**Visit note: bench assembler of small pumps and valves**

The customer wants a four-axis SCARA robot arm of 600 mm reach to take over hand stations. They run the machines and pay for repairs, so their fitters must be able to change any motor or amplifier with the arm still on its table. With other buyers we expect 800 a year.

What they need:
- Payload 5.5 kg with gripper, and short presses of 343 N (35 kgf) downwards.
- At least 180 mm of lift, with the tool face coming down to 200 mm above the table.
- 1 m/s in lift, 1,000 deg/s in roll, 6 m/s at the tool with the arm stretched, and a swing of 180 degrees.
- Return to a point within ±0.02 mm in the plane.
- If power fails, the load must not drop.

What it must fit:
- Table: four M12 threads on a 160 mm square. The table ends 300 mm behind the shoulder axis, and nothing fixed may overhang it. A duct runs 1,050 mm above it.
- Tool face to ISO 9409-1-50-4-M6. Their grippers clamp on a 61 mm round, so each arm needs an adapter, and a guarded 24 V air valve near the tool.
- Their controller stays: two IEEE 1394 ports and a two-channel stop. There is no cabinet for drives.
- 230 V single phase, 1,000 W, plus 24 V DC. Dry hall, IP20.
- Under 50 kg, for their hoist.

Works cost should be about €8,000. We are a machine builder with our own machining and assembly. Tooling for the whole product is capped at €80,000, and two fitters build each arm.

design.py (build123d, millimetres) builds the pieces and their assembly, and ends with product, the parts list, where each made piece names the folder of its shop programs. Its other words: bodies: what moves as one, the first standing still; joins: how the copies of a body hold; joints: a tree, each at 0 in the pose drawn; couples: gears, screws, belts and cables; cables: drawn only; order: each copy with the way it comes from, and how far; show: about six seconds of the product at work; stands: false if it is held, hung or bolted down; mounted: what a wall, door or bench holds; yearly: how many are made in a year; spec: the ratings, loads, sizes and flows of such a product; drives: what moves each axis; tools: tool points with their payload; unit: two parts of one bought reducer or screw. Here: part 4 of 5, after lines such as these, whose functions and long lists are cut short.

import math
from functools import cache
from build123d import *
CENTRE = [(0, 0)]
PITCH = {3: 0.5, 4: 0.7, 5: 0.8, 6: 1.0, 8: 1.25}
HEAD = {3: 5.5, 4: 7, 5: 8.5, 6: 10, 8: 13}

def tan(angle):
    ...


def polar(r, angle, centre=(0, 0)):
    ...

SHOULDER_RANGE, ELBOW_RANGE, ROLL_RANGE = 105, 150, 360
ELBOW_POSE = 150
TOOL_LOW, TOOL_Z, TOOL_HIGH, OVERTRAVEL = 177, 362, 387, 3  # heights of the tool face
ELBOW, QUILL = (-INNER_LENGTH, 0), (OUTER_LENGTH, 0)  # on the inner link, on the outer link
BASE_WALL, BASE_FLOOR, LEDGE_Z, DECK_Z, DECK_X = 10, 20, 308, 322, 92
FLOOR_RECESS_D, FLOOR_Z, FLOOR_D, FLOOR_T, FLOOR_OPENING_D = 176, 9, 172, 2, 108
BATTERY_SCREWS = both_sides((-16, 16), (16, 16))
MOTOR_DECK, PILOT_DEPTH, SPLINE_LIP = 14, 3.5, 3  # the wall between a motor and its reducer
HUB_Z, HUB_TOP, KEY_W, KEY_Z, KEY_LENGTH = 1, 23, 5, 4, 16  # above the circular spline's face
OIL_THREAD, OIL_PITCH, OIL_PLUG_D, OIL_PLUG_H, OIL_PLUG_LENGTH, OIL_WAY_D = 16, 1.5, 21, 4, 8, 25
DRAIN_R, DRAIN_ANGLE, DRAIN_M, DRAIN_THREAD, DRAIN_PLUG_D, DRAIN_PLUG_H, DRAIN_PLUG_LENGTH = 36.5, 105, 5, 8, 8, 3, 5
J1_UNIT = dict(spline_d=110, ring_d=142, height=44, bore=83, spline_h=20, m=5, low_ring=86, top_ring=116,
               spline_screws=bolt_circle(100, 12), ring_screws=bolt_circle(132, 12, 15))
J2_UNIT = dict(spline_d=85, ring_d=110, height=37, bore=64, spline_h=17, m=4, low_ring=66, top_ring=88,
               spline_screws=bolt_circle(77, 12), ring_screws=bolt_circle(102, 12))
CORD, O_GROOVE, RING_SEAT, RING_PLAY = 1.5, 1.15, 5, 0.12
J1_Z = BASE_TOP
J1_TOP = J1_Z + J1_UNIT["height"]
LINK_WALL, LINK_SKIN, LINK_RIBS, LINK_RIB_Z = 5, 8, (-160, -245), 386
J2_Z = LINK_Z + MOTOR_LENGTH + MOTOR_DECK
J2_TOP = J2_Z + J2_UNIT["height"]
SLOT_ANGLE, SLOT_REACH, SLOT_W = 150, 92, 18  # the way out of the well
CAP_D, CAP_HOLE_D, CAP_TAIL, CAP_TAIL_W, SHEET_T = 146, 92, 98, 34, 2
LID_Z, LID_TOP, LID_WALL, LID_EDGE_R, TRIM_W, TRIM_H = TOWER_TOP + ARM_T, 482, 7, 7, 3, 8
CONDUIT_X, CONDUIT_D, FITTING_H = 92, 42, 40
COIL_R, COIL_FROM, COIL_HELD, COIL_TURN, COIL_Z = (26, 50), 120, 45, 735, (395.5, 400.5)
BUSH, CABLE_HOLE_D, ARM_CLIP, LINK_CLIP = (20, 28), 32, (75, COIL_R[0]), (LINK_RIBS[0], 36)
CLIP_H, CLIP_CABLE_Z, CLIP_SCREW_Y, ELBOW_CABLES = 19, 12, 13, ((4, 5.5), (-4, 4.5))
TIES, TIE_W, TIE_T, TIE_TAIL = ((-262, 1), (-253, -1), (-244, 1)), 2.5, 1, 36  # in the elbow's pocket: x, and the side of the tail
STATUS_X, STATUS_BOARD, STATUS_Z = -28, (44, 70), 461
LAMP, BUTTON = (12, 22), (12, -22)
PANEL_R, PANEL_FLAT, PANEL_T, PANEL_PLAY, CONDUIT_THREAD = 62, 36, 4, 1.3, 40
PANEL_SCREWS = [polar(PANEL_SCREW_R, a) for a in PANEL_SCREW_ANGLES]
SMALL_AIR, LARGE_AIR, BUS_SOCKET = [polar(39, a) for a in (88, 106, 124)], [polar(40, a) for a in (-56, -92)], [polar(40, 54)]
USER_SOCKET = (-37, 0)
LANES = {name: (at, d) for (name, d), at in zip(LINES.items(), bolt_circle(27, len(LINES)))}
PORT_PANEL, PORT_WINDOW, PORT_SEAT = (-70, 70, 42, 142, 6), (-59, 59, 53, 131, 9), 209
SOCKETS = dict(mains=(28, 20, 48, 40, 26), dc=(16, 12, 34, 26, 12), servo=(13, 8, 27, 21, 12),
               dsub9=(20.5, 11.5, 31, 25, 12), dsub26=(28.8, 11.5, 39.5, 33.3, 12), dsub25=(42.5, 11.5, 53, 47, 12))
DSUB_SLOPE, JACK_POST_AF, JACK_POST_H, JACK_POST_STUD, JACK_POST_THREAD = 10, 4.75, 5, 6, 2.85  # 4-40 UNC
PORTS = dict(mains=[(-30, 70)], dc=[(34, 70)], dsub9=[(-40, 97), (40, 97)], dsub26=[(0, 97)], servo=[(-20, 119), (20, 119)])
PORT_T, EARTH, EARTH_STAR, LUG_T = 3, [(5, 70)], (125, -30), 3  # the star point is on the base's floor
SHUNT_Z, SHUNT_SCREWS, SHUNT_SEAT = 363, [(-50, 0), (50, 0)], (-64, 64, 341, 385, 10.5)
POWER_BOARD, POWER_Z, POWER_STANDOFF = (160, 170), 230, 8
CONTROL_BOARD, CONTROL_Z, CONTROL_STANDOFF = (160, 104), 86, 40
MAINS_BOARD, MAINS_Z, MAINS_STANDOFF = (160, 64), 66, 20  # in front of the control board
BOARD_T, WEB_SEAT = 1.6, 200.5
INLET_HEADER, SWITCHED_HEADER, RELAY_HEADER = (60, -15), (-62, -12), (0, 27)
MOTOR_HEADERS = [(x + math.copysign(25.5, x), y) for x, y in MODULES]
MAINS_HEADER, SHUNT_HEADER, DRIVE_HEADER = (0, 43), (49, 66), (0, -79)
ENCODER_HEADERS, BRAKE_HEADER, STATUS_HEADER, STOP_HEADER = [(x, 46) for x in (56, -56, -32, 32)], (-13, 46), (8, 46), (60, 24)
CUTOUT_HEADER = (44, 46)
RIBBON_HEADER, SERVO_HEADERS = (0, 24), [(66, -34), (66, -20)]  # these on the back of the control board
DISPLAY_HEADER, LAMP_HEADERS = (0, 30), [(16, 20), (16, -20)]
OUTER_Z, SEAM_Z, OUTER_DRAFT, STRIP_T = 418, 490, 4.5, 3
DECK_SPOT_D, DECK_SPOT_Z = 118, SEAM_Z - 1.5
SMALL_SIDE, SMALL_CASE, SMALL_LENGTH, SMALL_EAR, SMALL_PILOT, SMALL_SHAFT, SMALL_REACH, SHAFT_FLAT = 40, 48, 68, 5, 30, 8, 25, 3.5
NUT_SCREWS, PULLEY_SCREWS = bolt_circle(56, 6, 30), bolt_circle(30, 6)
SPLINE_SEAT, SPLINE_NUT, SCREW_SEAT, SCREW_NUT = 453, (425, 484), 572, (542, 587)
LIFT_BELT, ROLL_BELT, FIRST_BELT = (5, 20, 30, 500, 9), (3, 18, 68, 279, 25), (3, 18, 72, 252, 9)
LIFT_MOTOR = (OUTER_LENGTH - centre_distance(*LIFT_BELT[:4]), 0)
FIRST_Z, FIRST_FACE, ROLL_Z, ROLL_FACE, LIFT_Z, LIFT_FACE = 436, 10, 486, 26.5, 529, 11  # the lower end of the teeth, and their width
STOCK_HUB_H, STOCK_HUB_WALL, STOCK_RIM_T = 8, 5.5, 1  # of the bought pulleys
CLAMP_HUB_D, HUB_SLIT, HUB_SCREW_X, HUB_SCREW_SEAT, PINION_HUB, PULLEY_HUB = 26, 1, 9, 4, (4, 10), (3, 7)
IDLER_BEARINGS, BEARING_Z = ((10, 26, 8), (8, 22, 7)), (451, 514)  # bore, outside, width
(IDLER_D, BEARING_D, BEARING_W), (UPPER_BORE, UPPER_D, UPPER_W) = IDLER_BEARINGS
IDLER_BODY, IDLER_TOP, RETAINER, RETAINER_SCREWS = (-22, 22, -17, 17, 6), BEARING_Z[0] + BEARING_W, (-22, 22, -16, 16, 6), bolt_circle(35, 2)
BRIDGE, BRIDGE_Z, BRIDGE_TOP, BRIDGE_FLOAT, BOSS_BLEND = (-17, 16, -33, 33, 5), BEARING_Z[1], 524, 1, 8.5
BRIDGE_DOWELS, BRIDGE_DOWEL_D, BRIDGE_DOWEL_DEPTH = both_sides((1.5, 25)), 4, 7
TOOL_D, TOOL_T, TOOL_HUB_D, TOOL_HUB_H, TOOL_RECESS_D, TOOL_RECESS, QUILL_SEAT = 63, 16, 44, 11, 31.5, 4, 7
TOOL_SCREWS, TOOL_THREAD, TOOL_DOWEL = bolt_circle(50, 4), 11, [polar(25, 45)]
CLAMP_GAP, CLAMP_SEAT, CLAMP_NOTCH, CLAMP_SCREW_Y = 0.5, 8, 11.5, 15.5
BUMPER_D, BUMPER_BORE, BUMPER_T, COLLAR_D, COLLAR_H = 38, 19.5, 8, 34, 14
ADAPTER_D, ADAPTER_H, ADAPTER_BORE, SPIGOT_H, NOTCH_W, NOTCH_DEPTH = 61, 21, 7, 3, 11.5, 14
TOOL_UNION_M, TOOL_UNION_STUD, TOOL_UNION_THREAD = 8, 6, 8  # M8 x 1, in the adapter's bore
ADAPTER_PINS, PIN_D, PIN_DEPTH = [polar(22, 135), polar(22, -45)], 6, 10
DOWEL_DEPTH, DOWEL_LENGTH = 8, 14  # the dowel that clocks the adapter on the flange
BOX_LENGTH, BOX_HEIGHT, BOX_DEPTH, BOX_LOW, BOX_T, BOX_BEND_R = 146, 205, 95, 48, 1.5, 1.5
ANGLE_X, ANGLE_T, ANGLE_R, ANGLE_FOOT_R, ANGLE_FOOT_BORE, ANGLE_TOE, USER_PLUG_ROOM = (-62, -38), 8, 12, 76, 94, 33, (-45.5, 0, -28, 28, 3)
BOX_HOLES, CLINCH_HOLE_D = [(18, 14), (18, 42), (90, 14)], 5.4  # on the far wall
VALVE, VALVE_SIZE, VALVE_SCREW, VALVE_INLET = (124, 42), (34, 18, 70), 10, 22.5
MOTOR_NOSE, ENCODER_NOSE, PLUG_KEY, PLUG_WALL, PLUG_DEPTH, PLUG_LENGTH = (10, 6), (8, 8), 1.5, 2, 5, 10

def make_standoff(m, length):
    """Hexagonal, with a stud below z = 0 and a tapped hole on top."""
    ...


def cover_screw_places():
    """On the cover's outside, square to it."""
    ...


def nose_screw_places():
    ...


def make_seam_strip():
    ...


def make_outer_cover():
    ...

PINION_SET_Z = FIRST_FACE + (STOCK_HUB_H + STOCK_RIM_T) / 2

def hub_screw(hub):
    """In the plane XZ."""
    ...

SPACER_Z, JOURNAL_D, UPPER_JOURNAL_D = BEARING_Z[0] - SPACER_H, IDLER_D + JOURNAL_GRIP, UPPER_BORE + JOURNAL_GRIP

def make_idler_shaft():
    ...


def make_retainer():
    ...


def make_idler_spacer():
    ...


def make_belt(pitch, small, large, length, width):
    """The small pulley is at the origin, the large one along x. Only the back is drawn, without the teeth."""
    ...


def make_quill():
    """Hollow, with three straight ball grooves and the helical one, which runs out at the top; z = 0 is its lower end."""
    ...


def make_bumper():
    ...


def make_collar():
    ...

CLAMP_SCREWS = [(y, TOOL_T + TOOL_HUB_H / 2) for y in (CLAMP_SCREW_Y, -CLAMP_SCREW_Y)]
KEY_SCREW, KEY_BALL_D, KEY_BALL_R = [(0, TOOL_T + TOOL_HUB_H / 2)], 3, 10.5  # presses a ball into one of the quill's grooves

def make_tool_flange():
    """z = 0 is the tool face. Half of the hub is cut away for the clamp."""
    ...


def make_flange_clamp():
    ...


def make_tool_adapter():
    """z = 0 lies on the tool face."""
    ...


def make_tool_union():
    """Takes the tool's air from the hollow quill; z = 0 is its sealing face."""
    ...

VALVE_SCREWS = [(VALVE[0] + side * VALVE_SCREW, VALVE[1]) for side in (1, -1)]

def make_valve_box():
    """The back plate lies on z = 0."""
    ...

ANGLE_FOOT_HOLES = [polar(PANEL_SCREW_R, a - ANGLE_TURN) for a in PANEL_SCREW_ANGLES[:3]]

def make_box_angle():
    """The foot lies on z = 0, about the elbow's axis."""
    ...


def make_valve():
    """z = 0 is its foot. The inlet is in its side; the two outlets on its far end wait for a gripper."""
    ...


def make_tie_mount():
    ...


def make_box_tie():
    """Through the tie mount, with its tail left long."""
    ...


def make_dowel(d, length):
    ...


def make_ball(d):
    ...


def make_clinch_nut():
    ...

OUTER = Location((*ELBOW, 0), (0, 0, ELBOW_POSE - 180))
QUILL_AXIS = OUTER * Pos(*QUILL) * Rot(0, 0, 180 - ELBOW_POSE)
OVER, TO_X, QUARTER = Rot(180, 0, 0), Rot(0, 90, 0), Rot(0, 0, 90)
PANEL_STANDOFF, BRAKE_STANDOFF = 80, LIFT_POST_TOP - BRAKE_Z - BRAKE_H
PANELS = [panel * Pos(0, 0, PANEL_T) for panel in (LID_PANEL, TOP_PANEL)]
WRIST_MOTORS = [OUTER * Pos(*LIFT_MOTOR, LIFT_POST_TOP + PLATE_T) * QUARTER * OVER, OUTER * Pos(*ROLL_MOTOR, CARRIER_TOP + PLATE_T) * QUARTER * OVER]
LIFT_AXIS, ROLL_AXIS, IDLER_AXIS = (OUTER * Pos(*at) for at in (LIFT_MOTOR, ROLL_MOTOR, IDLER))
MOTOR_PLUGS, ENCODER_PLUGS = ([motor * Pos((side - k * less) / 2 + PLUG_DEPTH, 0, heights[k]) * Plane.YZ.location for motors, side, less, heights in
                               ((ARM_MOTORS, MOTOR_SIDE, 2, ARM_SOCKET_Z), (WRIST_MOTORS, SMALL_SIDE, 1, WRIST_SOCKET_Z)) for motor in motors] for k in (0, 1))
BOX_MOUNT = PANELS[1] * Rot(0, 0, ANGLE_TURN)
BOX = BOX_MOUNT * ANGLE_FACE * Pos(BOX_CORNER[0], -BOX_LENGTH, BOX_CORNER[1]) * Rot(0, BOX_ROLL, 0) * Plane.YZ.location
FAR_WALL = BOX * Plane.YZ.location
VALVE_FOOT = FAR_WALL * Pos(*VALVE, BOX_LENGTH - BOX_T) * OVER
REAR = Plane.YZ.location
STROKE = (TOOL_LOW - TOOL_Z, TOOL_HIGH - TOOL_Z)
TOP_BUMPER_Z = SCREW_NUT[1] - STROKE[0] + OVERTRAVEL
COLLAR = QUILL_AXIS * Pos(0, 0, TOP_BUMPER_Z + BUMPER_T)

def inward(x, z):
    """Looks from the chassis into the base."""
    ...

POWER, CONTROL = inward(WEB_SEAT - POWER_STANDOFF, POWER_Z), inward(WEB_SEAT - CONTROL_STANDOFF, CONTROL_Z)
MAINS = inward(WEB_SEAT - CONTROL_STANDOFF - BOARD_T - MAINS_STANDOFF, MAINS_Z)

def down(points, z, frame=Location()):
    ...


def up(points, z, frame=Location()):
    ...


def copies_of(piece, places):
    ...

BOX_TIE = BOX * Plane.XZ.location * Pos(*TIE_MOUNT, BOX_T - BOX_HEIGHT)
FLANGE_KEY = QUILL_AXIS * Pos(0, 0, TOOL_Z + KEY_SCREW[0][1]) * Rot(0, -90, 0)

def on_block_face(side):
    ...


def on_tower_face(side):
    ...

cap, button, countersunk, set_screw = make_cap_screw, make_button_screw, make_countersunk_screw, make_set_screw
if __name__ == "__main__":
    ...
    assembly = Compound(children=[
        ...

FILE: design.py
        *copies_of(make_dowel(BRIDGE_DOWEL_D, 14), down(BRIDGE_DOWELS, BRIDGE_Z - BRIDGE_DOWEL_DEPTH, IDLER_AXIS)),  # Bridge dowel
        IDLER_AXIS * Pos(0, 0, SPACER_Z) * make_idler_spacer(),  # Idler spacer-1
        IDLER_AXIS * Pos(0, 0, IDLER_TOP) * make_retainer(),  # Bearing retainer-1
        *copies_of(button(3, 8), down(RETAINER_SCREWS, IDLER_TOP + SHEET_T, IDLER_AXIS)),  # Retainer screw
        IDLER_AXIS * make_idler_shaft(),  # Idler shaft-1
        LIFT_AXIS * Pos(0, 0, LIFT_Z + 1) * make_belt(*LIFT_BELT),  # Lift belt-1
        IDLER_AXIS * Pos(0, 0, ROLL_Z + (ROLL_FACE - ROLL_BELT[4]) / 2) * make_belt(*ROLL_BELT),  # Roll belt-1
        ROLL_AXIS * Pos(0, 0, FIRST_Z + 0.5) * make_belt(*FIRST_BELT),  # First belt-1
        QUILL_AXIS * Pos(0, 0, TOOL_Z + QUILL_SEAT) * make_quill(),  # Quill-1
        *copies_of(make_bumper(), [QUILL_AXIS * Pos(0, 0, z) for z in (TOOL_Z + TOOL_T + TOOL_HUB_H, TOP_BUMPER_Z)]),  # Bumper
        COLLAR * make_collar(),  # Quill collar-1
        COLLAR * Plane.XZ.location * Pos(13.5, COLLAR_H / 2, 4) * cap(3, 12),  # Collar screw-1
        QUILL_AXIS * Pos(0, 0, TOOL_Z) * make_tool_flange(),  # Tool flange-1
        QUILL_AXIS * Pos(0, 0, TOOL_Z) * make_flange_clamp(),  # Flange clamp-1
        *copies_of(cap(4, 20), down(CLAMP_SCREWS, CLAMP_SEAT, QUILL_AXIS * Pos(0, 0, TOOL_Z) * REAR)),  # Clamp screw
        FLANGE_KEY * Pos(0, 0, KEY_BALL_R) * make_ball(KEY_BALL_D),  # Key ball-1
        FLANGE_KEY * Pos(0, 0, TOOL_HUB_D / 2) * set_screw(4, 10),  # Key screw-1
        QUILL_AXIS * Pos(0, 0, TOOL_Z) * make_tool_adapter(),  # Tool adapter-1
        *copies_of(cap(6, 16), up(TOOL_SCREWS, TOOL_Z - ADAPTER_H + NOTCH_DEPTH, QUILL_AXIS)),  # Adapter screw
        QUILL_AXIS * Pos(*TOOL_DOWEL[0], TOOL_Z - DOWEL_DEPTH) * make_dowel(PIN_D, DOWEL_LENGTH),  # Adapter dowel-1
        *copies_of(make_dowel(PIN_D, 32), up(ADAPTER_PINS[:1], TOOL_Z - ADAPTER_H + PIN_DEPTH, QUILL_AXIS)),  # Long adapter pin
        *copies_of(make_dowel(PIN_D, 18), up(ADAPTER_PINS[1:], TOOL_Z - ADAPTER_H + PIN_DEPTH, QUILL_AXIS)),  # Short adapter pin
        QUILL_AXIS * Pos(0, 0, TOOL_Z - ADAPTER_H) * OVER * make_tool_union(),  # Tool air union-1
        *copies_of(make_standoff(4, PANEL_STANDOFF), down(PANEL_SCREWS, DECK_SPOT_Z, OUTER)),  # Panel standoff
        OUTER * Pos(0, 0, SEAM_Z) * make_seam_strip(),  # Seam strip-1
        OUTER * make_outer_cover(),  # Outer cover-1
        *copies_of(button(4, 8), [OUTER * plane.location for plane in cover_screw_places()]),  # Cover screw
        BOX_MOUNT * make_box_angle(),  # Box angle-1
        *copies_of(cap(4, 20), down(ANGLE_FOOT_HOLES, ANGLE_T, BOX_MOUNT)),  # Angle screw
        BOX * make_valve_box(),  # Valve box-1
        *copies_of(make_clinch_nut(), up(BOX_HOLES, BOX_LENGTH - BOX_T, FAR_WALL)),  # Box nut
        *copies_of(button(4, 12), down(BOX_HOLES, BOX_LENGTH + ANGLE_T, FAR_WALL)),  # Box screw
        BOX_TIE * make_tie_mount(),  # Tie mount-1
        BOX_TIE * make_box_tie(),  # Box tie-1
        VALVE_FOOT * make_valve(),  # Valve-1
        *copies_of(button(4, 8), down(VALVE_SCREWS, BOX_LENGTH, FAR_WALL)),  # Valve screw
    ])


# ================================================================ product
def each(name, last=1, first=1):
    return [f"{name}-{k}" for k in range(first, last + 1)]


def one(*names):
    return [name if name[-1].isdigit() else f"{name}-1" for name in names]


def made(folder, material, finish):
    return {"folder": folder, "material": material, "finish": finish}


def bought(name, finish, material, grams, threads=None):
    return {"bought": name, "finish": finish, "material": material, "grams": grams, **({"threads": threads} if threads else {})}


def thread(d, start, end, points=CENTRE, male=False, pitch=None):
    return [{"male": male, "d": d, "pitch": pitch or PITCH[d], "from": [x, y, start], "to": [x, y, end]} for x, y in points]


def cross_thread(d, start, end, pitch=None):
    return [{"male": False, "d": d, "pitch": pitch or PITCH[d], "from": start, "to": end}]


def standoff(m, length):
    threads = thread(m, 0, -m - 2, male=True) + thread(m, length, length - min(3 * m, length - 2))
    return bought(f"hexagon standoff M{m} x {length}, male and female", "zinc steel", "steel", round(0.006 * HEAD[m] ** 2 * length), threads)


def stock_pulley(belt, k, bore, hub, grams, threads):
    return bought(f"timing pulley 3GT, {belt[k]} teeth, for a belt of {belt[4]}, bore {bore}, flanged, with {hub}", "aluminium", "aluminium", grams, threads)


def hub_thread(hub):
    x, z = hub_screw(hub)
    return cross_thread(hub[0], [x, HUB_SLIT / 2, z], [x, round(math.sqrt((CLAMP_HUB_D / 2) ** 2 - x ** 2), 1), z])


def world(frame, x=0, y=0, z=0):
    return [round(v, 3) for v in (frame * Pos(x, y, z)).position]


def heading(frame, x=0, y=0, z=0):
    return [round(v, 4) for v in (frame * Pos(x, y, z)).position - frame.position]


CREAM, DARK = "#d5d1c6 paint", "#454a55 paint"
A356, BAR, SHEET, STEEL = "aluminium A356", "aluminium 6061-T6", "aluminium 5052-H32", "steel DC01"
ARM_SERVO = "AC servo motor 200 V 400 W, 1.27 N m, 6000 rpm, 60 square, stepped shaft 20 and 14, with absolute encoder"
WRIST_SERVO = "AC servo motor 200 V 100 W, 0.32 N m, 6000 rpm, 40 square, with absolute encoder"
J1_GEAR = "strain wave reducer size 32, 80:1, hat type with crossed-roller bearing, in oil"
J2_GEAR = "strain wave reducer size 25, 50:1, hat type with crossed-roller bearing, in oil"
BALL_SCREW = "ball screw spline 20 x 20, compact series, hollow, with two rotary nuts; the spline nut's balls are caged"
BRAKE = "spring-applied brake 24 V 6 W, 0.5 N m"
BELT_KIND = {3: "3GT", 5: "5M HTD"}

# The screws of the drives, and all set screws, go in with threadlocker.
SCREWS = {
    "ISO4762 M3x8": ["Rectifier screw", "Brake screw", "Shunt screw"], "ISO4762 M3x10": ["Module screw"], "ISO4762 M3x12": ["Collar screw", "Pulley hub screw"],
    "ISO4762 M4x10": ["Wrist motor screw", "Star point screw"], "ISO4762 M4x12": ["Motor plate screw", "Pinion hub screw"],
    "ISO4762 M4x16": ["Nut bearing screw", "Idler housing screw"],
    "ISO4762 M4x20": ["Elbow ring screw", "Rail screw", "Lift pulley screw", "Eccentric screw", "Angle screw", "Clamp screw"],
    "ISO4762 M4x25": ["Elbow spline screw", "Clip screw"],
    "ISO4762 M4x35": ["Roll pulley screw"], "ISO4762 M5x12": ["Wave screw"], "ISO4762 M5x16": ["Motor flange screw", "Arm motor screw", "Bridge screw"],
    "ISO4762 M5x20": ["Bracket screw"], "ISO4762 M5x30": ["Shoulder spline screw", "Lock screw"], "ISO4762 M5x35": ["Lid screw"],
    "ISO4762 M5x40": ["Shoulder ring screw"], "ISO4762 M6x16": ["Cable arm screw", "Adapter screw"], "ISO4762 M8x70": ["Tower screw"], "ISO4762 M8x60": ["Stop screw"],
    "ISO7380 M3x6": ["Status board screw", "Socket screw", "Board screw"], "ISO7380 M3x8": ["Retainer screw"],
    "ISO7380 M4x6": ["Nose screw"], "ISO7380 M4x8": ["Battery screw", "Cover screw", "Valve screw"],
    "ISO7380 M4x10": ["Floor screw", "User panel screw", "Port panel screw"], "ISO7380 M4x12": ["Earth screw", "Box screw"],
    "ISO7380 M4x16": ["Guide screw"], "ISO10642 M3x8": ["Link plate screw", "Shoulder cap screw"], "ISO4026 M4x6": ["Set screw"], "ISO4026 M4x10": ["Key screw"],
    "ISO4032 M4": ["Earth nut"], "ISO7089 M4": ["Slot washer"], "CLINCH M4": ["Box nut"], "BALL 3": ["Key ball"],
    "ISO2338 6x14": ["Adapter dowel"], "ISO2338 6x32": ["Long adapter pin"], "ISO2338 6x18": ["Short adapter pin"],
    "ISO2338 12x24": ["Tower dowel"], "ISO2338 4x14": ["Bridge dowel"],
    "BEARING 6000": ["Idler bearing outer", "Idler bearing inner"], "BEARING 608": ["Bridge bearing outer", "Bridge bearing inner"],
}

PIECES = {
    "Base": made("base", A356, CREAM),
    "Floor plate": made("floor_plate", STEEL, "#a39a8a paint"),
    "Motor flange": made("motor_flange", BAR, "aluminium"),
    "Wave washer": made("wave_washer", "free-cutting steel 11SMnPb30", "blackened steel"),
    "Inner link": {**made("inner_link", A356, CREAM), "inside": "#55585c paint"},
    "Link plate": made("link_plate", SHEET, "#c9c2b4 paint"),
    "Shoulder cap": made("shoulder_cap", SHEET, CREAM),
    "Badge plate": made("badge_plate", SHEET, "#9db4d3 paint"),
    "Stop block": made("stop_block", BAR, "black anodised aluminium"),
    "Stop buffer": made("stop_buffer", "rubber NR", "black rubber"),
    "Tower": made("tower", A356, CREAM),
    "Stop pad": made("stop_pad", "rubber NR", "#8a6326 rubber"),
    "Cable arm": made("cable_arm", SHEET, CREAM),
    "Cable guide": made("cable_guide", "acetal (POM)", "black plastic"),
    "Arm trim": made("arm_trim", "rubber EPDM", "#3b4660 rubber"),
    "Arm lid": made("arm_lid", A356, CREAM),
    "Display window": made("display_window", "acrylic", "clear"),
    "Status board": made("status_board", "FR4", "green"),
    "User panel": made("user_panel", SHEET, DARK),
    "Cable insert": made("cable_insert", "rubber NBR", "black rubber"),
    "Amplifier chassis": made("chassis", A356, DARK),
    "Chassis rail": made("chassis_rail", BAR, "black anodised aluminium"),
    "Port panel": made("port_panel", STEEL, "zinc steel"),
    "Power board": made("power_board", "FR4", "green"),
    "Control board": made("control_board", "FR4", "green"),
    "Mains board": made("mains_board", "FR4", "green"),
    "Outer link": made("outer_link", A356, CREAM),
    "Seam strip": made("seam_strip", "rubber EPDM", "#3b4660 rubber"),
    "Outer cover": made("outer_cover", "ABS", "#d5d3cd plastic"),
    "Nut bracket": made("nut_bracket", BAR, "aluminium"),
    "Lift motor plate": made("lift_plate", "mild steel S235", "zinc steel"),
    "Roll motor plate": made("roll_plate", "mild steel S235", "zinc steel"),
    "Lift pinion": made("lift_pinion", "aluminium 7075-T6", "aluminium"),
    "Lift pulley": made("lift_pulley", BAR, "aluminium"),
    "Lift pulley flange": made("lift_flange", SHEET, "aluminium"),
    "Roll pulley flange": made("roll_flange", SHEET, "aluminium"),
    "Tension eccentric": made("eccentric", "free-cutting steel 11SMnPb30", "blackened steel"),
    "Idler shaft": made("idler_shaft", "steel C45", "blackened steel"),
    "Idler housing": made("idler_housing", BAR, "aluminium"),
    "Idler bridge": made("idler_bridge", BAR, "aluminium"),
    "Idler spacer": made("idler_spacer", "free-cutting steel 11SMnPb30", "blackened steel"),
    "Bearing retainer": made("retainer", STEEL, "zinc steel"),
    "Bumper": made("bumper", "rubber NBR", "black rubber"),
    "Tool flange": made("tool_flange", "stainless steel 303", "stainless steel"),
    "Flange clamp": made("flange_clamp", "stainless steel 303", "stainless steel"),
    "Tool adapter": made("tool_adapter", BAR, "aluminium"),
    "Valve box": made("valve_box", STEEL, "#c6c7be paint"),
    "Box angle": made("box_angle", "mild steel S235", "#c6c7be paint"),
    "Arm motor": bought(ARM_SERVO, "#1c1c1e paint", "aluminium", 900),
    "Arm encoder": bought(ARM_SERVO, "black plastic", "PA6", 100),
    "Arm rotor": bought(ARM_SERVO, "steel", "steel", 350, thread(5, MOTOR_DECK + HUB_TOP - 1, MOTOR_DECK + HUB_TOP - 13)),
    "Wrist motor": bought(WRIST_SERVO, "#1c1c1e paint", "aluminium", 300),
    "Wrist encoder": bought(WRIST_SERVO, "black plastic", "PA6", 50),
    "Wrist rotor": bought(WRIST_SERVO, "steel", "steel", 100),
    **{f"{joint} {name}": bought(gear, "steel", "steel", grams, threads)
       for joint, gear, unit, masses in (("Shoulder", J1_GEAR, J1_UNIT, (1350, 1150, 400)), ("Elbow", J2_GEAR, J2_UNIT, (610, 510, 180)))
       for name, grams, threads in zip(("circular spline", "flexspline", "wave generator"), masses,
                                       (thread(unit["m"], 0, unit["spline_h"] + 2, unit["spline_screws"]),
                                        thread(unit["m"], unit["height"], unit["spline_h"] + 2, unit["ring_screws"]), None))},
    **{f"{joint} {name} O-ring": {"bought": f"ORING {unit[key]}x{CORD}", "material": "rubber NBR"}
       for joint, unit in (("Shoulder", J1_UNIT), ("Elbow", J2_UNIT)) for name, key in (("lower", "low_ring"), ("upper", "top_ring"))},
    "Key": bought("parallel key DIN 6885 A 5 x 5 x 16", "steel", "steel", 3),
    "Idler key": bought("parallel key DIN 6885 A 3 x 3 x 14", "steel", "steel", 1),
    "Shaft seal": bought("radial shaft seal 20 x 30 x 7, NBR", "black rubber", "rubber NBR", 5),
    "Oil plug": bought("breather plug M16 x 1.5 with its seal", "nickel", "brass", 18, thread(OIL_THREAD, 0, -OIL_PLUG_LENGTH, male=True, pitch=OIL_PITCH)),
    "Drain plug": bought("screw plug M5 with its seal", "nickel", "brass", 2, thread(DRAIN_M, 0, -DRAIN_PLUG_LENGTH, male=True)),
    **{name: bought("cable tie 100 x 2.5", "#e4e2da plastic", "PA6", 0.3) for name in ("Cable tie", "Coil tie", "Box tie")},
    "Tie mount": bought("self-adhesive cable tie mount 13 x 13", "#e4e2da plastic", "PA6", 1),
    "Cable bush": bought("cable bush 27 for a hole of 32", "black plastic", "PA6", 2),
    "Cable clip": bought("twin cable clamp for 5.5 and 4.5 mm", "black plastic", "PA6", 6),
    "Earth lug": bought("ring terminals M4, stacked on a toothed washer", "nickel", "copper", 1),
    "Shunt regulator": bought("shunt regulator 385 V with its 200 W braking resistor and a thermal contact", "aluminium", "aluminium", 110),
    "Quill": bought(BALL_SCREW, "steel", "steel", 480),
    "Spline nut": bought(BALL_SCREW, "steel", "steel", 330, thread(4, SPLINE_NUT[1] - SPLINE_SEAT, SPLINE_NUT[1] - SPLINE_SEAT - 9, PULLEY_SCREWS)),
    "Screw nut": bought(BALL_SCREW, "steel", "steel", 250, thread(4, SCREW_NUT[0] - SCREW_SEAT, SCREW_NUT[0] - SCREW_SEAT + 9, PULLEY_SCREWS)),
    "Nut bearing": bought(BALL_SCREW, "steel", "steel", 180),
    "Quill collar": bought("clamp collar 20 x 34 x 14", "aluminium", "aluminium", 21, cross_thread(3, [13.5, 0.75, COLLAR_H / 2], [13.5, 10, COLLAR_H / 2])),
    "Brake": bought(BRAKE, "zinc steel", "steel", 190),
    "Brake disc": bought(BRAKE, "dark grey plastic", "bakelite", 10),
    "Roll pinion": stock_pulley(FIRST_BELT, 1, SMALL_SHAFT, "set screw", 10,
                                cross_thread(4, [SMALL_SHAFT / 2 + STOCK_HUB_WALL, 0, PINION_SET_Z], [SMALL_SHAFT / 2, 0, PINION_SET_Z])),
    "Idler pulley": stock_pulley(FIRST_BELT, 2, IDLER_D, "clamp hub and keyway", 115, hub_thread(PULLEY_HUB)),
    "Idler pinion": stock_pulley(ROLL_BELT, 1, IDLER_D, "clamp hub", 21, hub_thread(PINION_HUB)),
    "Roll pulley": bought("timing pulley 3GT, 68 teeth, for a belt of 25, flanged, bored and drilled to order", "aluminium", "aluminium", 205),
    **{name: bought(f"toothed belt {length}-{BELT_KIND[pitch]}-{width}", "black rubber", "rubber CR", round(length * width * pitch / 1300))
       for name, (pitch, _, _, length, width) in (("Lift belt", LIFT_BELT), ("Roll belt", ROLL_BELT), ("First belt", FIRST_BELT))},
    "Motor plug": bought("keyed motor plug, 4 poles, 250 V 9 A", "black plastic", "PA6", 5),
    "Encoder plug": bought("keyed encoder plug, 6 poles, 30 V 1 A", "#d9d6cc plastic", "PA6", 3),
    "Battery": bought("lithium encoder battery 3.6 V 6 Ah clipped into a holder with brass inserts, with fuse and diode", "black plastic", "ABS", 70, thread(4, 0, 8, BATTERY_SCREWS)),
    "Status lamp": bought("panel lamp M12, amber LED 3.3 V 20 mA", "#e8a020 plastic", "PC", 8, thread(12, 0, -16, male=True, pitch=1)),
    "Brake release button": bought("panel push button M12, 24 V 2 A", "black plastic", "PA6", 9, thread(12, 0, -18, male=True, pitch=1)),
    "Conduit fitting": bought("swivel conduit fitting NW 36, M40 x 1.5", "black plastic", "PA6", 40, thread(CONDUIT_THREAD, 0, -12, male=True, pitch=1.5)),
    "Conduit nut": bought("lock nut M40 x 1.5", "black plastic", "PA6", 5, thread(CONDUIT_THREAD, 0, -6, pitch=1.5)),
    "User socket": bought("D-sub 25 socket", "zinc steel", "steel", 14),
    "Jack post": bought("D-sub jack post, 4-40 UNC inside, stud M3 x 6", "nickel", "brass", 1, thread(3, 0, -JACK_POST_STUD, male=True)),
    "Small air union": bought("push-in union M8 x 1 for 4 mm tube", "nickel", "brass", 8, thread(8, 0, -12, male=True, pitch=1)),
    "Large air union": bought("push-in union M10 x 1 for 6 mm tube", "nickel", "brass", 12, thread(10, 0, -12, male=True, pitch=1)),
    "Tool air union": bought("short push-in union M8 x 1 for 4 mm tube", "black plastic", "PBT", 1, thread(TOOL_UNION_M, 0, -TOOL_UNION_STUD, male=True, pitch=1)),
    "Fieldbus socket": bought("M12 fieldbus socket, 5 poles", "nickel", "brass", 15, thread(12, 0, -12, male=True, pitch=1)),
    "Mains inlet": bought("appliance inlet C14 with line filter, 250 V 10 A, 3 poles", "black plastic", "PA6 V0", 40),
    "DC inlet": bought("panel plug 24 V 9 A, 2 poles", "black plastic", "PA6 V0", 6),
    "Nine pin socket": bought("D-sub 9 socket", "zinc steel", "steel", 7),
    "IO socket": bought("D-sub 26 high-density socket", "zinc steel", "steel", 10),
    "Servo port": bought("IEEE 1394 panel socket", "zinc steel", "steel", 6),
    "Power module": bought("three-phase power module STGIPS14K60, 600 V 14 A, with gate drivers and trip", "black plastic", "PBT-GF30 V0", 14),
    "Rectifier": bought("bridge rectifier GBU8J, 600 V 8 A", "black plastic", "PBT-GF30 V0", 4),
    "Valve": bought("solenoid valve 5/2, 24 V 1 W", "#1d2230 paint", "aluminium", 110,
                    thread(4, 0, 9, [(VALVE_SCREW, 0), (-VALVE_SCREW, 0)]) + thread(8, VALVE_SIZE[2], VALVE_SIZE[2] - 13, [(9, 0), (-9, 0)], pitch=1)
                    + cross_thread(8, [-VALVE_SIZE[0] / 2, 0, VALVE_INLET], [13 - VALVE_SIZE[0] / 2, 0, VALVE_INLET], 1)),
    "Power standoff": standoff(3, POWER_STANDOFF), "Control standoff": standoff(3, CONTROL_STANDOFF), "Mains standoff": standoff(3, MAINS_STANDOFF),
    "Brake standoff": standoff(3, BRAKE_STANDOFF), "Panel standoff": standoff(4, PANEL_STANDOFF),
    **{name: {"bought": size} for size, names in SCREWS.items() for name in names},
}

TOP_PANEL_PARTS = (one("User panel-2", "Conduit fitting-2", "Cable insert-2", "Conduit nut-2", "User socket-2", "Fieldbus socket-2", "User panel screw-5")
                   + each("Jack post", 4, 3) + each("Small air union", 9, 4) + each("Large air union", 4, 3))
BODIES = {
    "base": one("Base"),
    "J1 rotor": one("Arm rotor", "Key", "Shoulder wave generator", "Wave washer", "Wave screw"),
    "inner link": one("Inner link", "Shoulder flexspline", "Shoulder upper O-ring", "Link plate", "Shoulder cap", "Oil plug", "Stop block", "Elbow circular spline",
                      "Elbow lower O-ring", "Arm motor-2", "Arm encoder-2", "Motor plug-2", "Encoder plug-2", "Shaft seal-2", "Cable clip-2", "Clip screw-2", "Drain plug-2")
    + each("Shoulder ring screw", 12) + each("Link plate screw", 4) + each("Shoulder cap screw", 3) + each("Badge plate", 2) + each("Stop buffer", 2)
    + each("Stop screw", 2) + each("Elbow spline screw", 12) + each("Arm motor screw", 8, 5) + each("Cable tie", 3),
    "J2 rotor": one("Arm rotor-2", "Key-2", "Elbow wave generator", "Wave washer-2", "Wave screw-2"),
    "outer link": one("Outer link", "Elbow flexspline", "Elbow upper O-ring", "Nut bracket", "Lift motor plate", "Roll motor plate", "Brake", "Idler housing",
                      "Bearing retainer", "Lift belt", "Roll belt", "First belt", "Seam strip", "Outer cover", "Box angle", "Valve box", "Valve",
                      "Tie mount", "Box tie", "Oil plug-2", "Idler bridge", "Idler bearing outer", "Bridge bearing outer")
    + each("Elbow ring screw", 12) + each("Nose screw", 4) + each("Nut bearing", 2) + each("Nut bearing screw", 12) + each("Bracket screw", 4)
    + each("Wrist motor", 2) + each("Wrist encoder", 2) + each("Wrist motor screw", 4) + each("Motor plate screw", 8)
    + each("Brake standoff", 3) + each("Brake screw", 3) + each("Idler housing screw", 4) + each("Retainer screw", 2)
    + each("Bridge screw", 2) + each("Bridge dowel", 2) + each("Angle screw", 3)
    + each("Motor plug", 4, 3) + each("Encoder plug", 4, 3) + each("Tension eccentric", 3) + each("Eccentric screw", 3) + each("Slot washer", 12)
    + each("Panel standoff", 4) + each("Cover screw", 6) + each("Box nut", 3) + each("Box screw", 3) + each("Valve screw", 2) + TOP_PANEL_PARTS,
    "J3 rotor": one("Wrist rotor", "Lift pinion", "Set screw", "Brake disc"),
    "screw nut": one("Screw nut", "Lift pulley", "Lift pulley flange") + each("Lift pulley screw", 6),
    "J4 rotor": one("Wrist rotor-2", "Roll pinion", "Set screw-2"),
    "idler": one("Idler shaft", "Idler pulley", "Idler pinion", "Pulley hub screw", "Pinion hub screw", "Idler key", "Idler spacer",
                 "Idler bearing inner", "Bridge bearing inner"),
    "spline nut": one("Spline nut", "Roll pulley", "Roll pulley flange") + each("Roll pulley screw", 6),
    "quill": one("Quill", "Quill collar", "Collar screw", "Tool flange", "Flange clamp", "Key ball", "Key screw", "Tool adapter",
                 "Adapter dowel", "Long adapter pin", "Short adapter pin", "Tool air union")
    + each("Bumper", 2) + each("Clamp screw", 2) + each("Adapter screw", 4),
}

UP, DOWN, FROM_REAR, FROM_FRONT = [0, 0, 1], [0, 0, -1], [1, 0, 0], [-1, 0, 0]


def put(names, way=UP, travel=60):
    return {"put": one(names) if isinstance(names, str) and names[0] != "@" else [names] if isinstance(names, str) else names, "from": way, "travel": travel}


def group(name, *steps):
    return {"group": name, "steps": list(steps)}


def start(*names):
    return {"put": one(*names)}


def arm_motor_steps(k):
    return [group(f"motor {k}", start(f"Arm motor-{k}", f"Arm encoder-{k}", f"Arm rotor-{k}"), put(f"Key-{k}", FROM_REAR, 15)),
            put(f"@motor {k}", DOWN, 150), put(each("Arm motor screw", 4 * k, 4 * k - 3), DOWN, 110), put(f"Drain plug-{k}", DOWN, 110),
            put(f"Wave washer-{k}"), put(f"Wave screw-{k}")]


def reducer_steps(joint):
    """Its O-rings are stuck into their grooves with grease before it is lowered."""
    return [group(f"{joint} reducer", start(f"{joint} circular spline", f"{joint} flexspline", f"{joint} wave generator"),
                  put(f"{joint} lower O-ring", DOWN), put(f"{joint} upper O-ring")), put(f"@{joint} reducer")]

def plug_steps(k, out, away):
    return [{"put": [f"{kind} plug-{k}"], "path": [[12 * v for v in out], away]} for kind in ("Motor", "Encoder")]


def tension_steps(k, washers, screws):
    """The belt went on slack; the eccentric draws it tight, and only then is the sliding piece screwed down."""
    return [put(f"Tension eccentric-{k}", UP, 120), put(f"Eccentric screw-{k}", UP, 120), put(each("Slot washer", washers + 3, washers), UP, 120), put(screws, UP, 120)]


def panel_steps(k):
    return group(f"user panel {k}", start(f"User panel-{k}"), put(f"Conduit fitting-{k}"), put(f"Conduit nut-{k}", DOWN),
                 put(f"User socket-{k}"), put(each("Jack post", 2 * k, 2 * k - 1)),
                 put(each("Small air union", 3 * k, 3 * k - 2) + each("Large air union", 2 * k, 2 * k - 1) + one(f"Fieldbus socket-{k}")), put(f"Cable insert-{k}"))


def wrist_motor_parts(k):
    return one(f"Wrist motor-{k}", f"Wrist encoder-{k}", f"Wrist rotor-{k}")


SIDEWAYS, ALONG, BOX_INSIDE = heading(OUTER, y=1), heading(OUTER, x=1), heading(BOX, x=-1)
ORDER = [
    start("Base"),
    group("shoulder drive", start("Motor flange"), put("Shaft seal"), *reducer_steps("Shoulder"), put(each("Shoulder spline screw", 12), DOWN), *arm_motor_steps(1)),
    put("@shoulder drive", UP, 130), put(each("Motor flange screw", 12)),
    group("floor", start("Floor plate"), put("Battery"), put(each("Battery screw", 4), DOWN)),
    put("@floor", DOWN), put(each("Floor screw", 3), DOWN), put("Earth lug-2"), put("Star point screw"),
    group("inner link", start("Inner link"), put("Shaft seal-2"), *reducer_steps("Elbow"), put(each("Elbow spline screw", 12), DOWN, 130), *arm_motor_steps(2),
          *plug_steps(2, FROM_REAR, [0, 0, -60]), put("Cable clip-2", DOWN), put("Clip screw-2", DOWN), {"put": each("Cable tie", 3), "in_place": "tied"},
          put("Link plate", DOWN), put(each("Link plate screw", 4), DOWN), put("Badge plate", [0, -1, 0], 20), put("Badge plate-2", [0, 1, 0], 20),
          group("stop", start("Stop block"), *[put(f"Stop buffer-{k}", heading(on_block_face(side), z=1), 20) for k, side in ((1, -1), (2, 1))]),
          put("@stop"), put(each("Stop screw", 2), UP, 80)),
    # Each reducer is filled with oil before its plug goes in.
    put("@inner link"), put(each("Shoulder ring screw", 12)), put("Oil plug"),
    # The elbow's cables are wound on the guide and tied; it lies on them until the cable arm's screws draw it up.
    group("guide", start("Cable guide"), {"put": one("Coil tie"), "in_place": "tied"}), put("@guide"), put("Shoulder cap"), put(each("Shoulder cap screw", 3)),
    put("Outer link", UP, 90), put(each("Elbow ring screw", 12)), put("Oil plug-2"),
    put(one("Nut bearing", "Spline nut"), UP, 150), put(each("Nut bearing screw", 6), UP, 130),
    # The roll's first stage is built and tensioned on the bench.
    group("roll drive", start("Idler housing"),
          group("idler", start("Idler shaft"), put(one("Idler bearing outer", "Idler bearing inner"), DOWN)),
          put("@idler", UP, 100), put("Bearing retainer", UP, 70), put(each("Retainer screw", 2), UP, 70), put("Idler pinion"), put("Pinion hub screw", ALONG, 30),
          put("Roll belt"), put(one("Bridge bearing outer", "Bridge bearing inner")), put(each("Bridge dowel", 2)), put("Idler bridge"), put(each("Bridge screw", 2)),
          group("roll motor", start("Roll motor plate"), put(wrist_motor_parts(2)), put(each("Wrist motor screw", 4, 3), UP, 90), put("Roll pinion", DOWN),
                put("Set screw-2", SIDEWAYS, 30)),
          put("@roll motor", UP, 90), {"put": one("First belt"), "path": [heading(OUTER, x=-20), [0, 0, -40]]},
          put("Idler spacer", DOWN), put("Idler key", heading(OUTER, x=-1), 10), put("Idler pulley", DOWN), put("Pulley hub screw", heading(OUTER, y=-1), 40),
          *tension_steps(3, 5, each("Motor plate screw", 8, 5))),
    put("Roll pulley", UP, 90), put("@roll drive", UP, 140), put("Roll pulley flange", UP, 90), put(each("Roll pulley screw", 6), UP, 90),
    *tension_steps(2, 9, each("Idler housing screw", 4)),
    group("lift drive", start("Lift motor plate"), put(wrist_motor_parts(1)), put(each("Wrist motor screw", 2), UP, 90),
          group("lift pinion", start("Lift pinion"), put("Lift belt", UP, 30)), put("@lift pinion", DOWN),
          put("Set screw", SIDEWAYS, 30), put(each("Brake standoff", 3), DOWN), put(one("Brake", "Brake disc"), DOWN), put(each("Brake screw", 3), DOWN),
          # The screw nut never leaves the quill, so that it keeps its balls.
          group("screw nut", start("Nut bracket"), put(one("Nut bearing-2", "Screw nut", "Quill"), UP, 210), put(each("Nut bearing screw", 12, 7)), put("Lift pulley", DOWN, 185)),
          put("@screw nut", UP, 185), put("Lift pulley flange", DOWN, 170), put(each("Lift pulley screw", 6), DOWN)),
    # The quill's chamfered end goes down through the spline nut and lines the screw nut up with it; then the bracket is screwed down.
    put("@lift drive", UP, 200), put(each("Bracket screw", 4)), *tension_steps(1, 1, each("Motor plate screw", 4)),
    put("Bumper-2"), put("Quill collar"), put("Collar screw", [0, -1, 0], 30), put("Bumper", DOWN), put("Tool flange", DOWN),
    put("Key ball", FROM_FRONT, 20), put("Key screw", FROM_FRONT, 20), put("Flange clamp", FROM_REAR, 40), put(each("Clamp screw", 2), FROM_REAR, 40),
    # The harness comes ready made, with its plugs on.
    put(each("Panel standoff", 4)), panel_steps(2), put("@user panel 2"), put("User panel screw-5"),
    *plug_steps(3, SIDEWAYS, [0, 0, 60]), *plug_steps(4, SIDEWAYS, [0, 0, 80]),
    put("Seam strip", UP, 320), put("Outer cover", UP, 320),
    *[put(f"Cover screw-{k + 1}", heading(OUTER * plane.location, z=1), 20) for k, plane in enumerate(cover_screw_places())],
    put(each("Nose screw", 4), heading(OUTER * nose_screw_places()[0].location, z=1), 20),
    group("tower", start("Tower"), *[put(f"Stop pad-{k}", heading(on_tower_face(side), z=1), 30) for k, side in ((1, -1), (2, 1))], put(each("Tower dowel", 2), DOWN)),
    put("@tower", UP, 100), put(each("Tower screw", 4), UP, 100), put("Cable arm"), put(each("Cable arm screw", 4)), put(each("Guide screw", 2)),
    put("Cable bush"), put("Cable clip"), put("Clip screw"),
    group("lid", start("Arm lid"), put("Arm trim", DOWN), put("Display window"), put(one("Status lamp", "Brake release button")), put("Status board", DOWN),
          put(each("Status board screw", 4), DOWN)),
    put("@lid"), put(each("Lid screw", 4), UP, 80), panel_steps(1), put("@user panel 1"), put(each("User panel screw", 4)),
    put(one("Motor plug", "Encoder plug"), FROM_REAR, 170), put("Chassis rail", FROM_REAR), put(each("Rail screw", 3), FROM_REAR),
    group("chassis", start("Amplifier chassis"), put("Shunt regulator", FROM_FRONT), put(each("Shunt screw", 2), FROM_FRONT),
          put(each("Power standoff", 6) + each("Control standoff", 6), FROM_FRONT),
          group("amplifiers", start("Power board"), put(each("Power module", 4) + one("Rectifier"), FROM_REAR)),
          put("@amplifiers", FROM_FRONT), put(each("Module screw", 8) + one("Rectifier screw"), FROM_FRONT), put("Control board", FROM_FRONT),
          put(each("Mains standoff", 4), FROM_FRONT), put("Mains board", FROM_FRONT), put(each("Board screw", 12), FROM_FRONT),
          group("ports", start("Port panel"), put(one("Mains inlet", "DC inlet", "IO socket") + each("Nine pin socket", 2) + each("Servo port", 2), FROM_REAR),
                put(each("Socket screw", 8) + each("Jack post", 10, 5) + one("Earth screw"), FROM_REAR), put("Earth lug", FROM_FRONT), put("Earth nut", FROM_FRONT)),
          put("@ports", FROM_REAR), put(each("Port panel screw", 4), FROM_REAR)),
    {"put": ["@chassis"], "path": [[0, 0, 8], [90, 0, 0]]}, put("Lock screw", FROM_REAR),
    group("adapter", start("Tool adapter"), put(one("Long adapter pin", "Short adapter pin", "Tool air union"), DOWN), put("Adapter dowel")),
    put("@adapter", DOWN), put(each("Adapter screw", 4), DOWN),
    put("Box angle"), put(each("Angle screw", 3), UP, 30),
    group("valve box", start("Valve box"), put(each("Box nut", 3), BOX_INSIDE, 20), put("Tie mount", heading(BOX, y=-1), 20), {"put": one("Box tie"), "in_place": "tied"},
          put("Valve", heading(BOX, z=1), 80), put(each("Valve screw", 2), heading(BOX, x=1), 20),
          put(each("Small air union", 8, 7), BOX_INSIDE, 20), put("Small air union-9", heading(BOX, y=-1), 20)),
    put("@valve box", BOX_INSIDE, 60), put(each("Box screw", 3), heading(BOX, x=1), 20),
]


CABLE_BEND = 3.1  # radius, in diameters


def way(body, *points, frame=Location()):
    return [(body, Vector(world(frame, *point))) for point in points]


def laid(d, corners):
    """Straight runs between the corners, each bent to the least radius."""
    def point(body, at, direction):
        return [body, [round(v, 2) for v in at], [round(v, 3) for v in direction]]
    runs = [(b - a).normalized() for (_, a), (_, b) in zip(corners, corners[1:])]
    through = [point(*corners[0], runs[0])]
    for (body, at), before, after in zip(corners[1:], runs, runs[1:]):
        reach = CABLE_BEND * d * tan(before.get_angle(after) / 2)
        through += [point(body, at - before * reach, before), point(body, at + after * reach, after)] if reach > 0.01 else [point(body, at, after)]
    return through + [point(*corners[-1], runs[-1])]


def cable(d, *parts, finish="black rubber"):
    return {"d": d, "finish": finish, "through": [point for part in parts for point in part]}


def lead(d, corners, finish="black rubber"):
    return cable(d, laid(d, corners), finish=finish)


def header(board, at, rise, height=0):
    """From a header on the board's face straight up; the lead's plug is left undrawn."""
    return way("base", (*at, BOARD_T + height), (*at, rise), frame=board)


def plug(body, place, lead_out):
    return way(body, (0, 0, PLUG_LENGTH + lead_out), (0, 0, PLUG_LENGTH), frame=place)


# The conduit's arch: x, y, z and its lean from upright. It rises straight on the elbow's axis until it is clear of the user's box;
# here its middle follows the inner link
ARCH = [("base", 88, 0, 600, 7), ("inner link", 42, 8, 745, 30), ("inner link", -70, 28, 868, 62), ("inner link", -199, 24, 895, 90), ("inner link", -325, 0, 775, 180)]


def arch(lane=(0, 0)):
    a, b = lane
    return [[body, [round(v, 2) for v in (polar(a, lean)[0] + x, y + b, polar(a, lean)[1] + z)], [round(v, 3) for v in (-polar(1, lean)[1], 0, polar(1, lean)[0])]]
            for body, x, y, z, lean in ARCH]


def through_conduit(d, lane, before, after, finish="black rubber"):
    """Before ends, and after begins, under the lane at each user panel."""
    start = before + way("base", (*lane, FITTING_H), frame=PANELS[0])
    end = way("outer link", (*lane, FITTING_H), frame=PANELS[1]) + after
    return cable(d, laid(d, start), arch(lane), laid(d, end), finish=finish)


def user_line(name, socket, finish):
    lane, d = LANES[name]
    turn = [(*socket, -12), (*socket, -14 - CABLE_BEND * d), (*lane, -14 - CABLE_BEND * d)]
    return through_conduit(d, lane, way("base", *turn, frame=PANELS[0]), way("outer link", *turn[::-1], frame=PANELS[1]), finish)


# Every lead from the chassis hangs in a loop of its own, so that the chassis comes 200 mm off the base with all of them plugged in.
LOOP_X, LOOP_Z, BRANCH_Z, RISER_X = (102, 66), (70, 205), 190, 141
LOOP_Y = {"J2 motor": 27, "J2 encoder": 20, "brake": 13, "J3 motor": 6, "J3 encoder": -1, "J4 encoder": -8, "J4 motor": -15, "status": -24,
          "J1 encoder": -34, "J1 motor": -42}
HEADERS = {**{f"J{k} motor": header(POWER, at, 40, 12) for k, at in enumerate(MOTOR_HEADERS, 1)},
           **{f"J{k} encoder": header(CONTROL, at, 16) for k, at in enumerate(ENCODER_HEADERS, 1)},
           "brake": header(CONTROL, BRAKE_HEADER, 16), "status": header(CONTROL, STATUS_HEADER, 16)}


def service_loop(name):
    y, z, (near, far) = LOOP_Y[name], HEADERS[name][0][1].Z, LOOP_X
    return HEADERS[name] + way("base", (near + 18, y, z - 12), (near, y, z - 34), (near, y, LOOP_Z[0]), (far, y, LOOP_Z[0]), (far, y, BRANCH_Z), (far, y, LOOP_Z[1]))


def riser(name):
    """Up through the deck and the tower into the cable arm."""
    return service_loop(name) + way("base", (RISER_X, LOOP_Y[name], 290), (RISER_X, LOOP_Y[name], LID_Z + CLIP_CABLE_Z))


def branch(name, finish, *start, apart=0):
    """A core from the base's floor that enters a drive's cable beyond its loop, and runs in the sheath to the plug."""
    x, y = LOOP_X[1], LOOP_Y[name]
    rise = laid(2, way("base", *start, (x - 9 - apart, y, 48 + apart), (x - 9 - apart, y, BRANCH_Z - 30), (x, y, BRANCH_Z - 10), (x, y, BRANCH_Z)))
    sheath = DRIVE_LINES[name]["through"]
    return cable(2, rise[:-1], sheath[sheath.index(rise[-1]):], finish=finish)


def shoulder_line(name, d, place):
    z = place.position.Z
    return lead(d, service_loop(name)[:-1] + way("base", (LOOP_X[1], LOOP_Y[name], z)) + plug("base", place, LOOP_X[1] - PLUG_LENGTH - place.position.X))


def wrist_line(name, z, *rest, end=()):
    lane, d = LANES[name]
    before = riser(name) + way("base", (CONDUIT_X + lane[0], lane[1], 448))
    return through_conduit(d, lane, before, way("outer link", (*lane, z), *rest, frame=OUTER) + list(end))


def coil(z):
    """Its inner turn starts on the guide's hub and stands with the base; its outer one goes with the link."""
    def point(body, turn):
        r = COIL_R[0] + (COIL_R[1] - COIL_R[0]) * (turn - COIL_HELD) / (COIL_TURN - COIL_HELD)
        return [body, [round(v, 2) for v in (*polar(r, COIL_FROM + turn), z)], [round(v, 3) for v in (*polar(1, COIL_FROM + turn + 90), 0)]]
    return [point("base", turn) for turn in range(COIL_HELD, 316, 45)] + [point("inner link", turn) for turn in range(COIL_TURN - 315, COIL_TURN, 45)]


def elbow_line(k, name, place, drop, landing):
    """Through the bush and the guide, twice round the well, along the link and to its plug."""
    (y, d), z, high, low = ELBOW_CABLES[k], COIL_Z[k], LID_Z + CLIP_CABLE_Z, LINK_RIB_Z - CLIP_CABLE_Z
    down_to_well = way("base", (ARM_CLIP[0] + 20, ARM_CLIP[1] + y, high), (ARM_CLIP[0] - 15, ARM_CLIP[1] + y, high), (*drop, high),
                       (*polar(landing, COIL_FROM - 90, polar(COIL_R[0], COIL_FROM)), z), (*polar(COIL_R[0], COIL_FROM), z))
    last = COIL_FROM + COIL_TURN
    in_link = way("inner link", (*polar(COIL_R[1], last), z), (*polar(COIL_R[1] / math.cos(math.radians(SLOT_ANGLE - last)), SLOT_ANGLE), z),
                  (*polar(SLOT_REACH + 8 + 3 * k, SLOT_ANGLE), z), (LINK_CLIP[0] + 22, LINK_CLIP[1] + y, low), (LINK_CLIP[0] - 18, LINK_CLIP[1] + y, low))
    turn, end = plug("inner link", place, 55)
    tied = way("inner link", *[(x, 0, place.position.Z) for x, _ in TIES[::-1]])
    return cable(d, laid(d, riser(name) + down_to_well), coil(z), laid(d, [*in_link, turn, *tied, end]))


def port_lead(d, kind, at, *bends):
    """From a socket's back to the control board's."""
    back, board = PORT_SEAT + PORT_T - SOCKETS[kind][4], WEB_SEAT - CONTROL_STANDOFF
    return lead(d, way("base", (back, *at), *bends, (board, *(bends[-1][1:] if bends else at))), "grey rubber")


def mains_core(side):
    """From the inlet, under the control board, to the mains board."""
    y, z, x = INLET[0] + 7 * side, INLET[1], INLET_HEADER[0] - 4 * side
    return lead(2.5, way("base", (INLET_BACK, y, z), (174, y, z), (174, -x, 28), (114, -x, 28)) + header(MAINS, (x, INLET_HEADER[1]), 25, 10)[::-1],
                "#7a4a26 rubber" if side > 0 else "blue rubber")


STATUS, POLES = Pos(STATUS_X, 0, STATUS_Z), ((-1, "red rubber"), (1, "black rubber"))
INLET, INLET_BACK, LUG_BACK = PORTS["mains"][0], PORT_SEAT + PORT_T - SOCKETS["mains"][4], PORT_SEAT + PORT_T - 12
EARTH_WIRE, TO_STAR = "#7ab020 rubber", [(EARTH_STAR[0] - 25, EARTH_STAR[1], BASE_FLOOR + 2), (EARTH_STAR[0] - 4, EARTH_STAR[1], BASE_FLOOR + 2)]
SHUNT_FACE = inward(WEB_SEAT, SHUNT_Z)
DRIVE_LINES = {
    "J1 motor": shoulder_line("J1 motor", 5.5, MOTOR_PLUGS[0]),
    "J1 encoder": shoulder_line("J1 encoder", 4.5, ENCODER_PLUGS[0]),
    "J2 motor": elbow_line(0, "J2 motor", MOTOR_PLUGS[1], (32, 30), 17),
    "J2 encoder": elbow_line(1, "J2 encoder", ENCODER_PLUGS[1], (26, 23), 11),
    "J3 motor": wrist_line("J3 motor", 530, (52, 54, 530), (LIFT_MOTOR[0], 54, 530), end=plug("outer link", MOTOR_PLUGS[2], 19)),
    "J3 encoder": wrist_line("J3 encoder", 540, (48, 57, 540), (LIFT_MOTOR[0] - 10, 57, 540), end=plug("outer link", ENCODER_PLUGS[2], 24)),
    "J4 motor": wrist_line("J4 motor", 506, (54, 53, 506), end=plug("outer link", MOTOR_PLUGS[3], 18)),
    "J4 encoder": wrist_line("J4 encoder", 518, (54, 53, 518), end=plug("outer link", ENCODER_PLUGS[3], 18)),
}
CABLES = [
    cable(CONDUIT_D, [["base", world(PANELS[0], z=14), UP]], arch(), [["outer link", world(PANELS[1], z=14), DOWN]], finish="#22242a plastic"),
    # Supply, earth and ports
    mains_core(1), mains_core(-1),
    lead(6, header(MAINS, SWITCHED_HEADER, 33, 12) + way("base", (107, 50, 150), (122, 42, POWER_Z + MAINS_HEADER[1] - 30)) + header(POWER, MAINS_HEADER, 50, 12)[::-1],
         "grey rubber"),
    lead(2.5, way("base", (INLET_BACK, INLET[0], INLET[1] + 5), (176, INLET[0], INLET[1] + 5), (176, *EARTH[0]), (LUG_BACK, *EARTH[0])), EARTH_WIRE),
    lead(2.5, way("base", (LUG_BACK, *EARTH[0]), (184, *EARTH[0]), (184, EARTH[0][0], 28), (150, 45, 28), (40, 45, 28), (40, EARTH_STAR[1], 28), *TO_STAR), EARTH_WIRE),
    *[branch(f"J{k} motor", EARTH_WIRE, *TO_STAR[::-1]) for k in (1, 2, 3, 4)],
    *[port_lead(d, kind, at) for kind, d in (("dc", 4.5), ("dsub9", 4.5), ("dsub26", 7)) for at in PORTS[kind]],
    *[port_lead(3, "servo", at, (depth, *at), (depth, -x, at[1]), (depth, -x, CONTROL_Z + y)) for at, (x, y), depth in zip(PORTS["servo"], SERVO_HEADERS, (190, 184))],
    # Between the boards, the shunt regulator, and the battery
    lead(1.2, way("base", (*RIBBON_HEADER, 0), (*RIBBON_HEADER, -16), frame=CONTROL) + header(POWER, DRIVE_HEADER, 16)[::-1], "grey rubber"),
    lead(3.5, header(CONTROL, STOP_HEADER, 48) + header(MAINS, RELAY_HEADER, 26)[::-1]),
    lead(4, way("base", (25, -18, 6), (25, -32, 6), frame=SHUNT_FACE) + way("base", (186, -38, 316), (166, -66, 316), (140, -66, 316))
         + header(POWER, SHUNT_HEADER, 52.5, 12)[::-1]),
    lead(2.5, way("base", (40, -18, 6), (40, -34, 6), frame=SHUNT_FACE) + way("base", (186, -68, 316), (168, -72, 305), (168, -72, 170), (141, -50, 152))
         + header(CONTROL, CUTOUT_HEADER, 20)[::-1]),
    *[branch(f"J{k} encoder", finish, (x, 8 * k - 20, FLOOR_Z + 25.5), (x, 8 * k - 20, 48 + apart), apart=apart)
      for x, finish, apart in ((9, "red rubber", 0), (-9, "black rubber", 4)) for k in (1, 2, 3, 4)],
    # Status panel
    lead(4, riser("status") + way("base", (STATUS_X, LOOP_Y["status"], LID_Z + CLIP_CABLE_Z)) + way("base", (*DISPLAY_HEADER, -25), (*DISPLAY_HEADER, 0), frame=STATUS)),
    *[lead(1.5, way("base", (*at, 0), (*at, -14), frame=STATUS * Pos(0, y)) + way("base", (*part, STATUS_Z - 14), (*part, LID_TOP - length), frame=Pos(0, y)), finish)
      for at, part, length in zip(LAMP_HEADERS, (LAMP, BUTTON), (16, 18)) for y, finish in POLES],
    # The four drives, and the brake
    *DRIVE_LINES.values(),
    wrist_line("brake", 505, (LIFT_MOTOR[0] - 23, 0, 505)),
    # The user's lines: 24 wires, the fieldbus, and five air tubes
    user_line("user wires", USER_SOCKET, "grey rubber"), user_line("fieldbus", BUS_SOCKET[0], "#6a3d9a rubber"),
    *[user_line(f"air {k}", socket, "blue plastic") for k, socket in enumerate(SMALL_AIR + LARGE_AIR, 1)],
    # The valve's air, and its lead, which is drawn into the user's socket without its plug
    lead(4, way("outer link", (122, 95, 42), (122, 80, 42), (104, 46, 48), frame=BOX)
         + way("outer link", (42, -52, 56), (36, 0, 56), (22, 32, 62), (*SMALL_AIR[0], 50), (*SMALL_AIR[0], 12), frame=PANELS[1])),
    lead(4, way("outer link", (135, 107, 42), (135, 84, 42), (90, 60, 60), frame=BOX)
         + way("outer link", (48, -50, 70), (40, 4, 72), (8, 44, 78), (-30, 36, 66), (*USER_SOCKET, 40), (*USER_SOCKET, 6), frame=PANELS[1])),
]


def hinge(name, on, moves, at, span=None):
    return {"name": name, "type": "hinge", "on": on, "moves": moves, "at": at, "axis": UP, **({"range": span} if span else {})}


product = {
    "name": "Four-axis SCARA robot, 600 mm",
    "yearly": 800,
    "pieces": PIECES,
    "bodies": BODIES,
    "joins": [["Shaft seal-1", "Motor flange-1", "press"], ["Shaft seal-2", "Inner link-1", "press"],
              *[[f"Key-{k}", f"Arm rotor-{k}", "press"] for k in (1, 2)],
              ["Cable bush-1", "Cable arm-1", "press"],
              *[[f"{kind} plug-{n}", f"{size} {kind.lower()}-{k}", "press"]
                for n, (size, k) in enumerate((("Arm", 1), ("Arm", 2), ("Wrist", 1), ("Wrist", 2)), 1) for kind in ("Motor", "Encoder")],
              *[[f"Badge plate-{k}", "Inner link-1", "glue"] for k in (1, 2)], *[[f"Stop pad-{k}", "Tower-1", "glue"] for k in (1, 2)],
              *[[f"Stop buffer-{k}", "Stop block-1", "glue"] for k in (1, 2)], ["Display window-1", "Arm lid-1", "glue"], ["Tie mount-1", "Valve box-1", "glue"],
              *[[part, "Power board-1", "solder"] for part in each("Power module", 4) + one("Rectifier")],
              *[[nut, "Valve box-1", "press"] for nut in each("Box nut", 3)],
              *[[part, "Idler shaft-1", "press"] for part in one("Idler bearing inner", "Bridge bearing inner", "Idler key")],
              *[[part, "Idler shaft-1", "clamp"] for part in one("Idler pulley", "Idler pinion")],
              *[[pin, "Idler housing-1", "press"] for pin in each("Bridge dowel", 2)], *[[pin, "Tower-1", "press"] for pin in each("Tower dowel", 2)],
              ["Coil tie-1", "Cable guide-1", "tie"], ["Box tie-1", "Tie mount-1", "tie"],
              *[[f"Bumper-{k}", "Quill-1", "press"] for k in (1, 2)],
              *[[f"Cable insert-{k}", f"Conduit fitting-{k}", "press"] for k in (1, 2)],
              ["Quill collar-1", "Quill-1", "clamp"], ["Tool flange-1", "Quill-1", "clamp"],
              *[[pin, "Tool adapter-1", "press"] for pin in one("Adapter dowel", "Long adapter pin", "Short adapter pin")]],
    # Each range is the axis's own. With the elbow folded the outer link meets the cable arm sooner, and the controller keeps it off.
    "joints": [hinge("J1", "base", "inner link", [0, 0, J1_TOP], [-SHOULDER_RANGE, SHOULDER_RANGE]),
               hinge("J1 motor", "base", "J1 rotor", [0, 0, J1_Z - MOTOR_DECK]),
               hinge("J2", "inner link", "outer link", [*ELBOW, J2_TOP], [-ELBOW_RANGE - ELBOW_POSE, ELBOW_RANGE - ELBOW_POSE]),
               hinge("J2 motor", "inner link", "J2 rotor", [*ELBOW, J2_Z - MOTOR_DECK]),
               hinge("J4", "outer link", "spline nut", world(QUILL_AXIS, z=SPLINE_SEAT), [-ROLL_RANGE, ROLL_RANGE]),
               hinge("J4 idler", "outer link", "idler", world(IDLER_AXIS, z=BEARING_Z[0] + BEARING_W / 2)),
               hinge("J4 motor", "outer link", "J4 rotor", world(WRIST_MOTORS[1])),
               {"name": "J3", "type": "slide", "on": "spline nut", "moves": "quill", "at": world(QUILL_AXIS, z=SPLINE_SEAT), "axis": UP, "range": list(STROKE)},
               hinge("J3 nut", "outer link", "screw nut", world(QUILL_AXIS, z=SCREW_SEAT)),
               hinge("J3 motor", "outer link", "J3 rotor", world(WRIST_MOTORS[0]))],
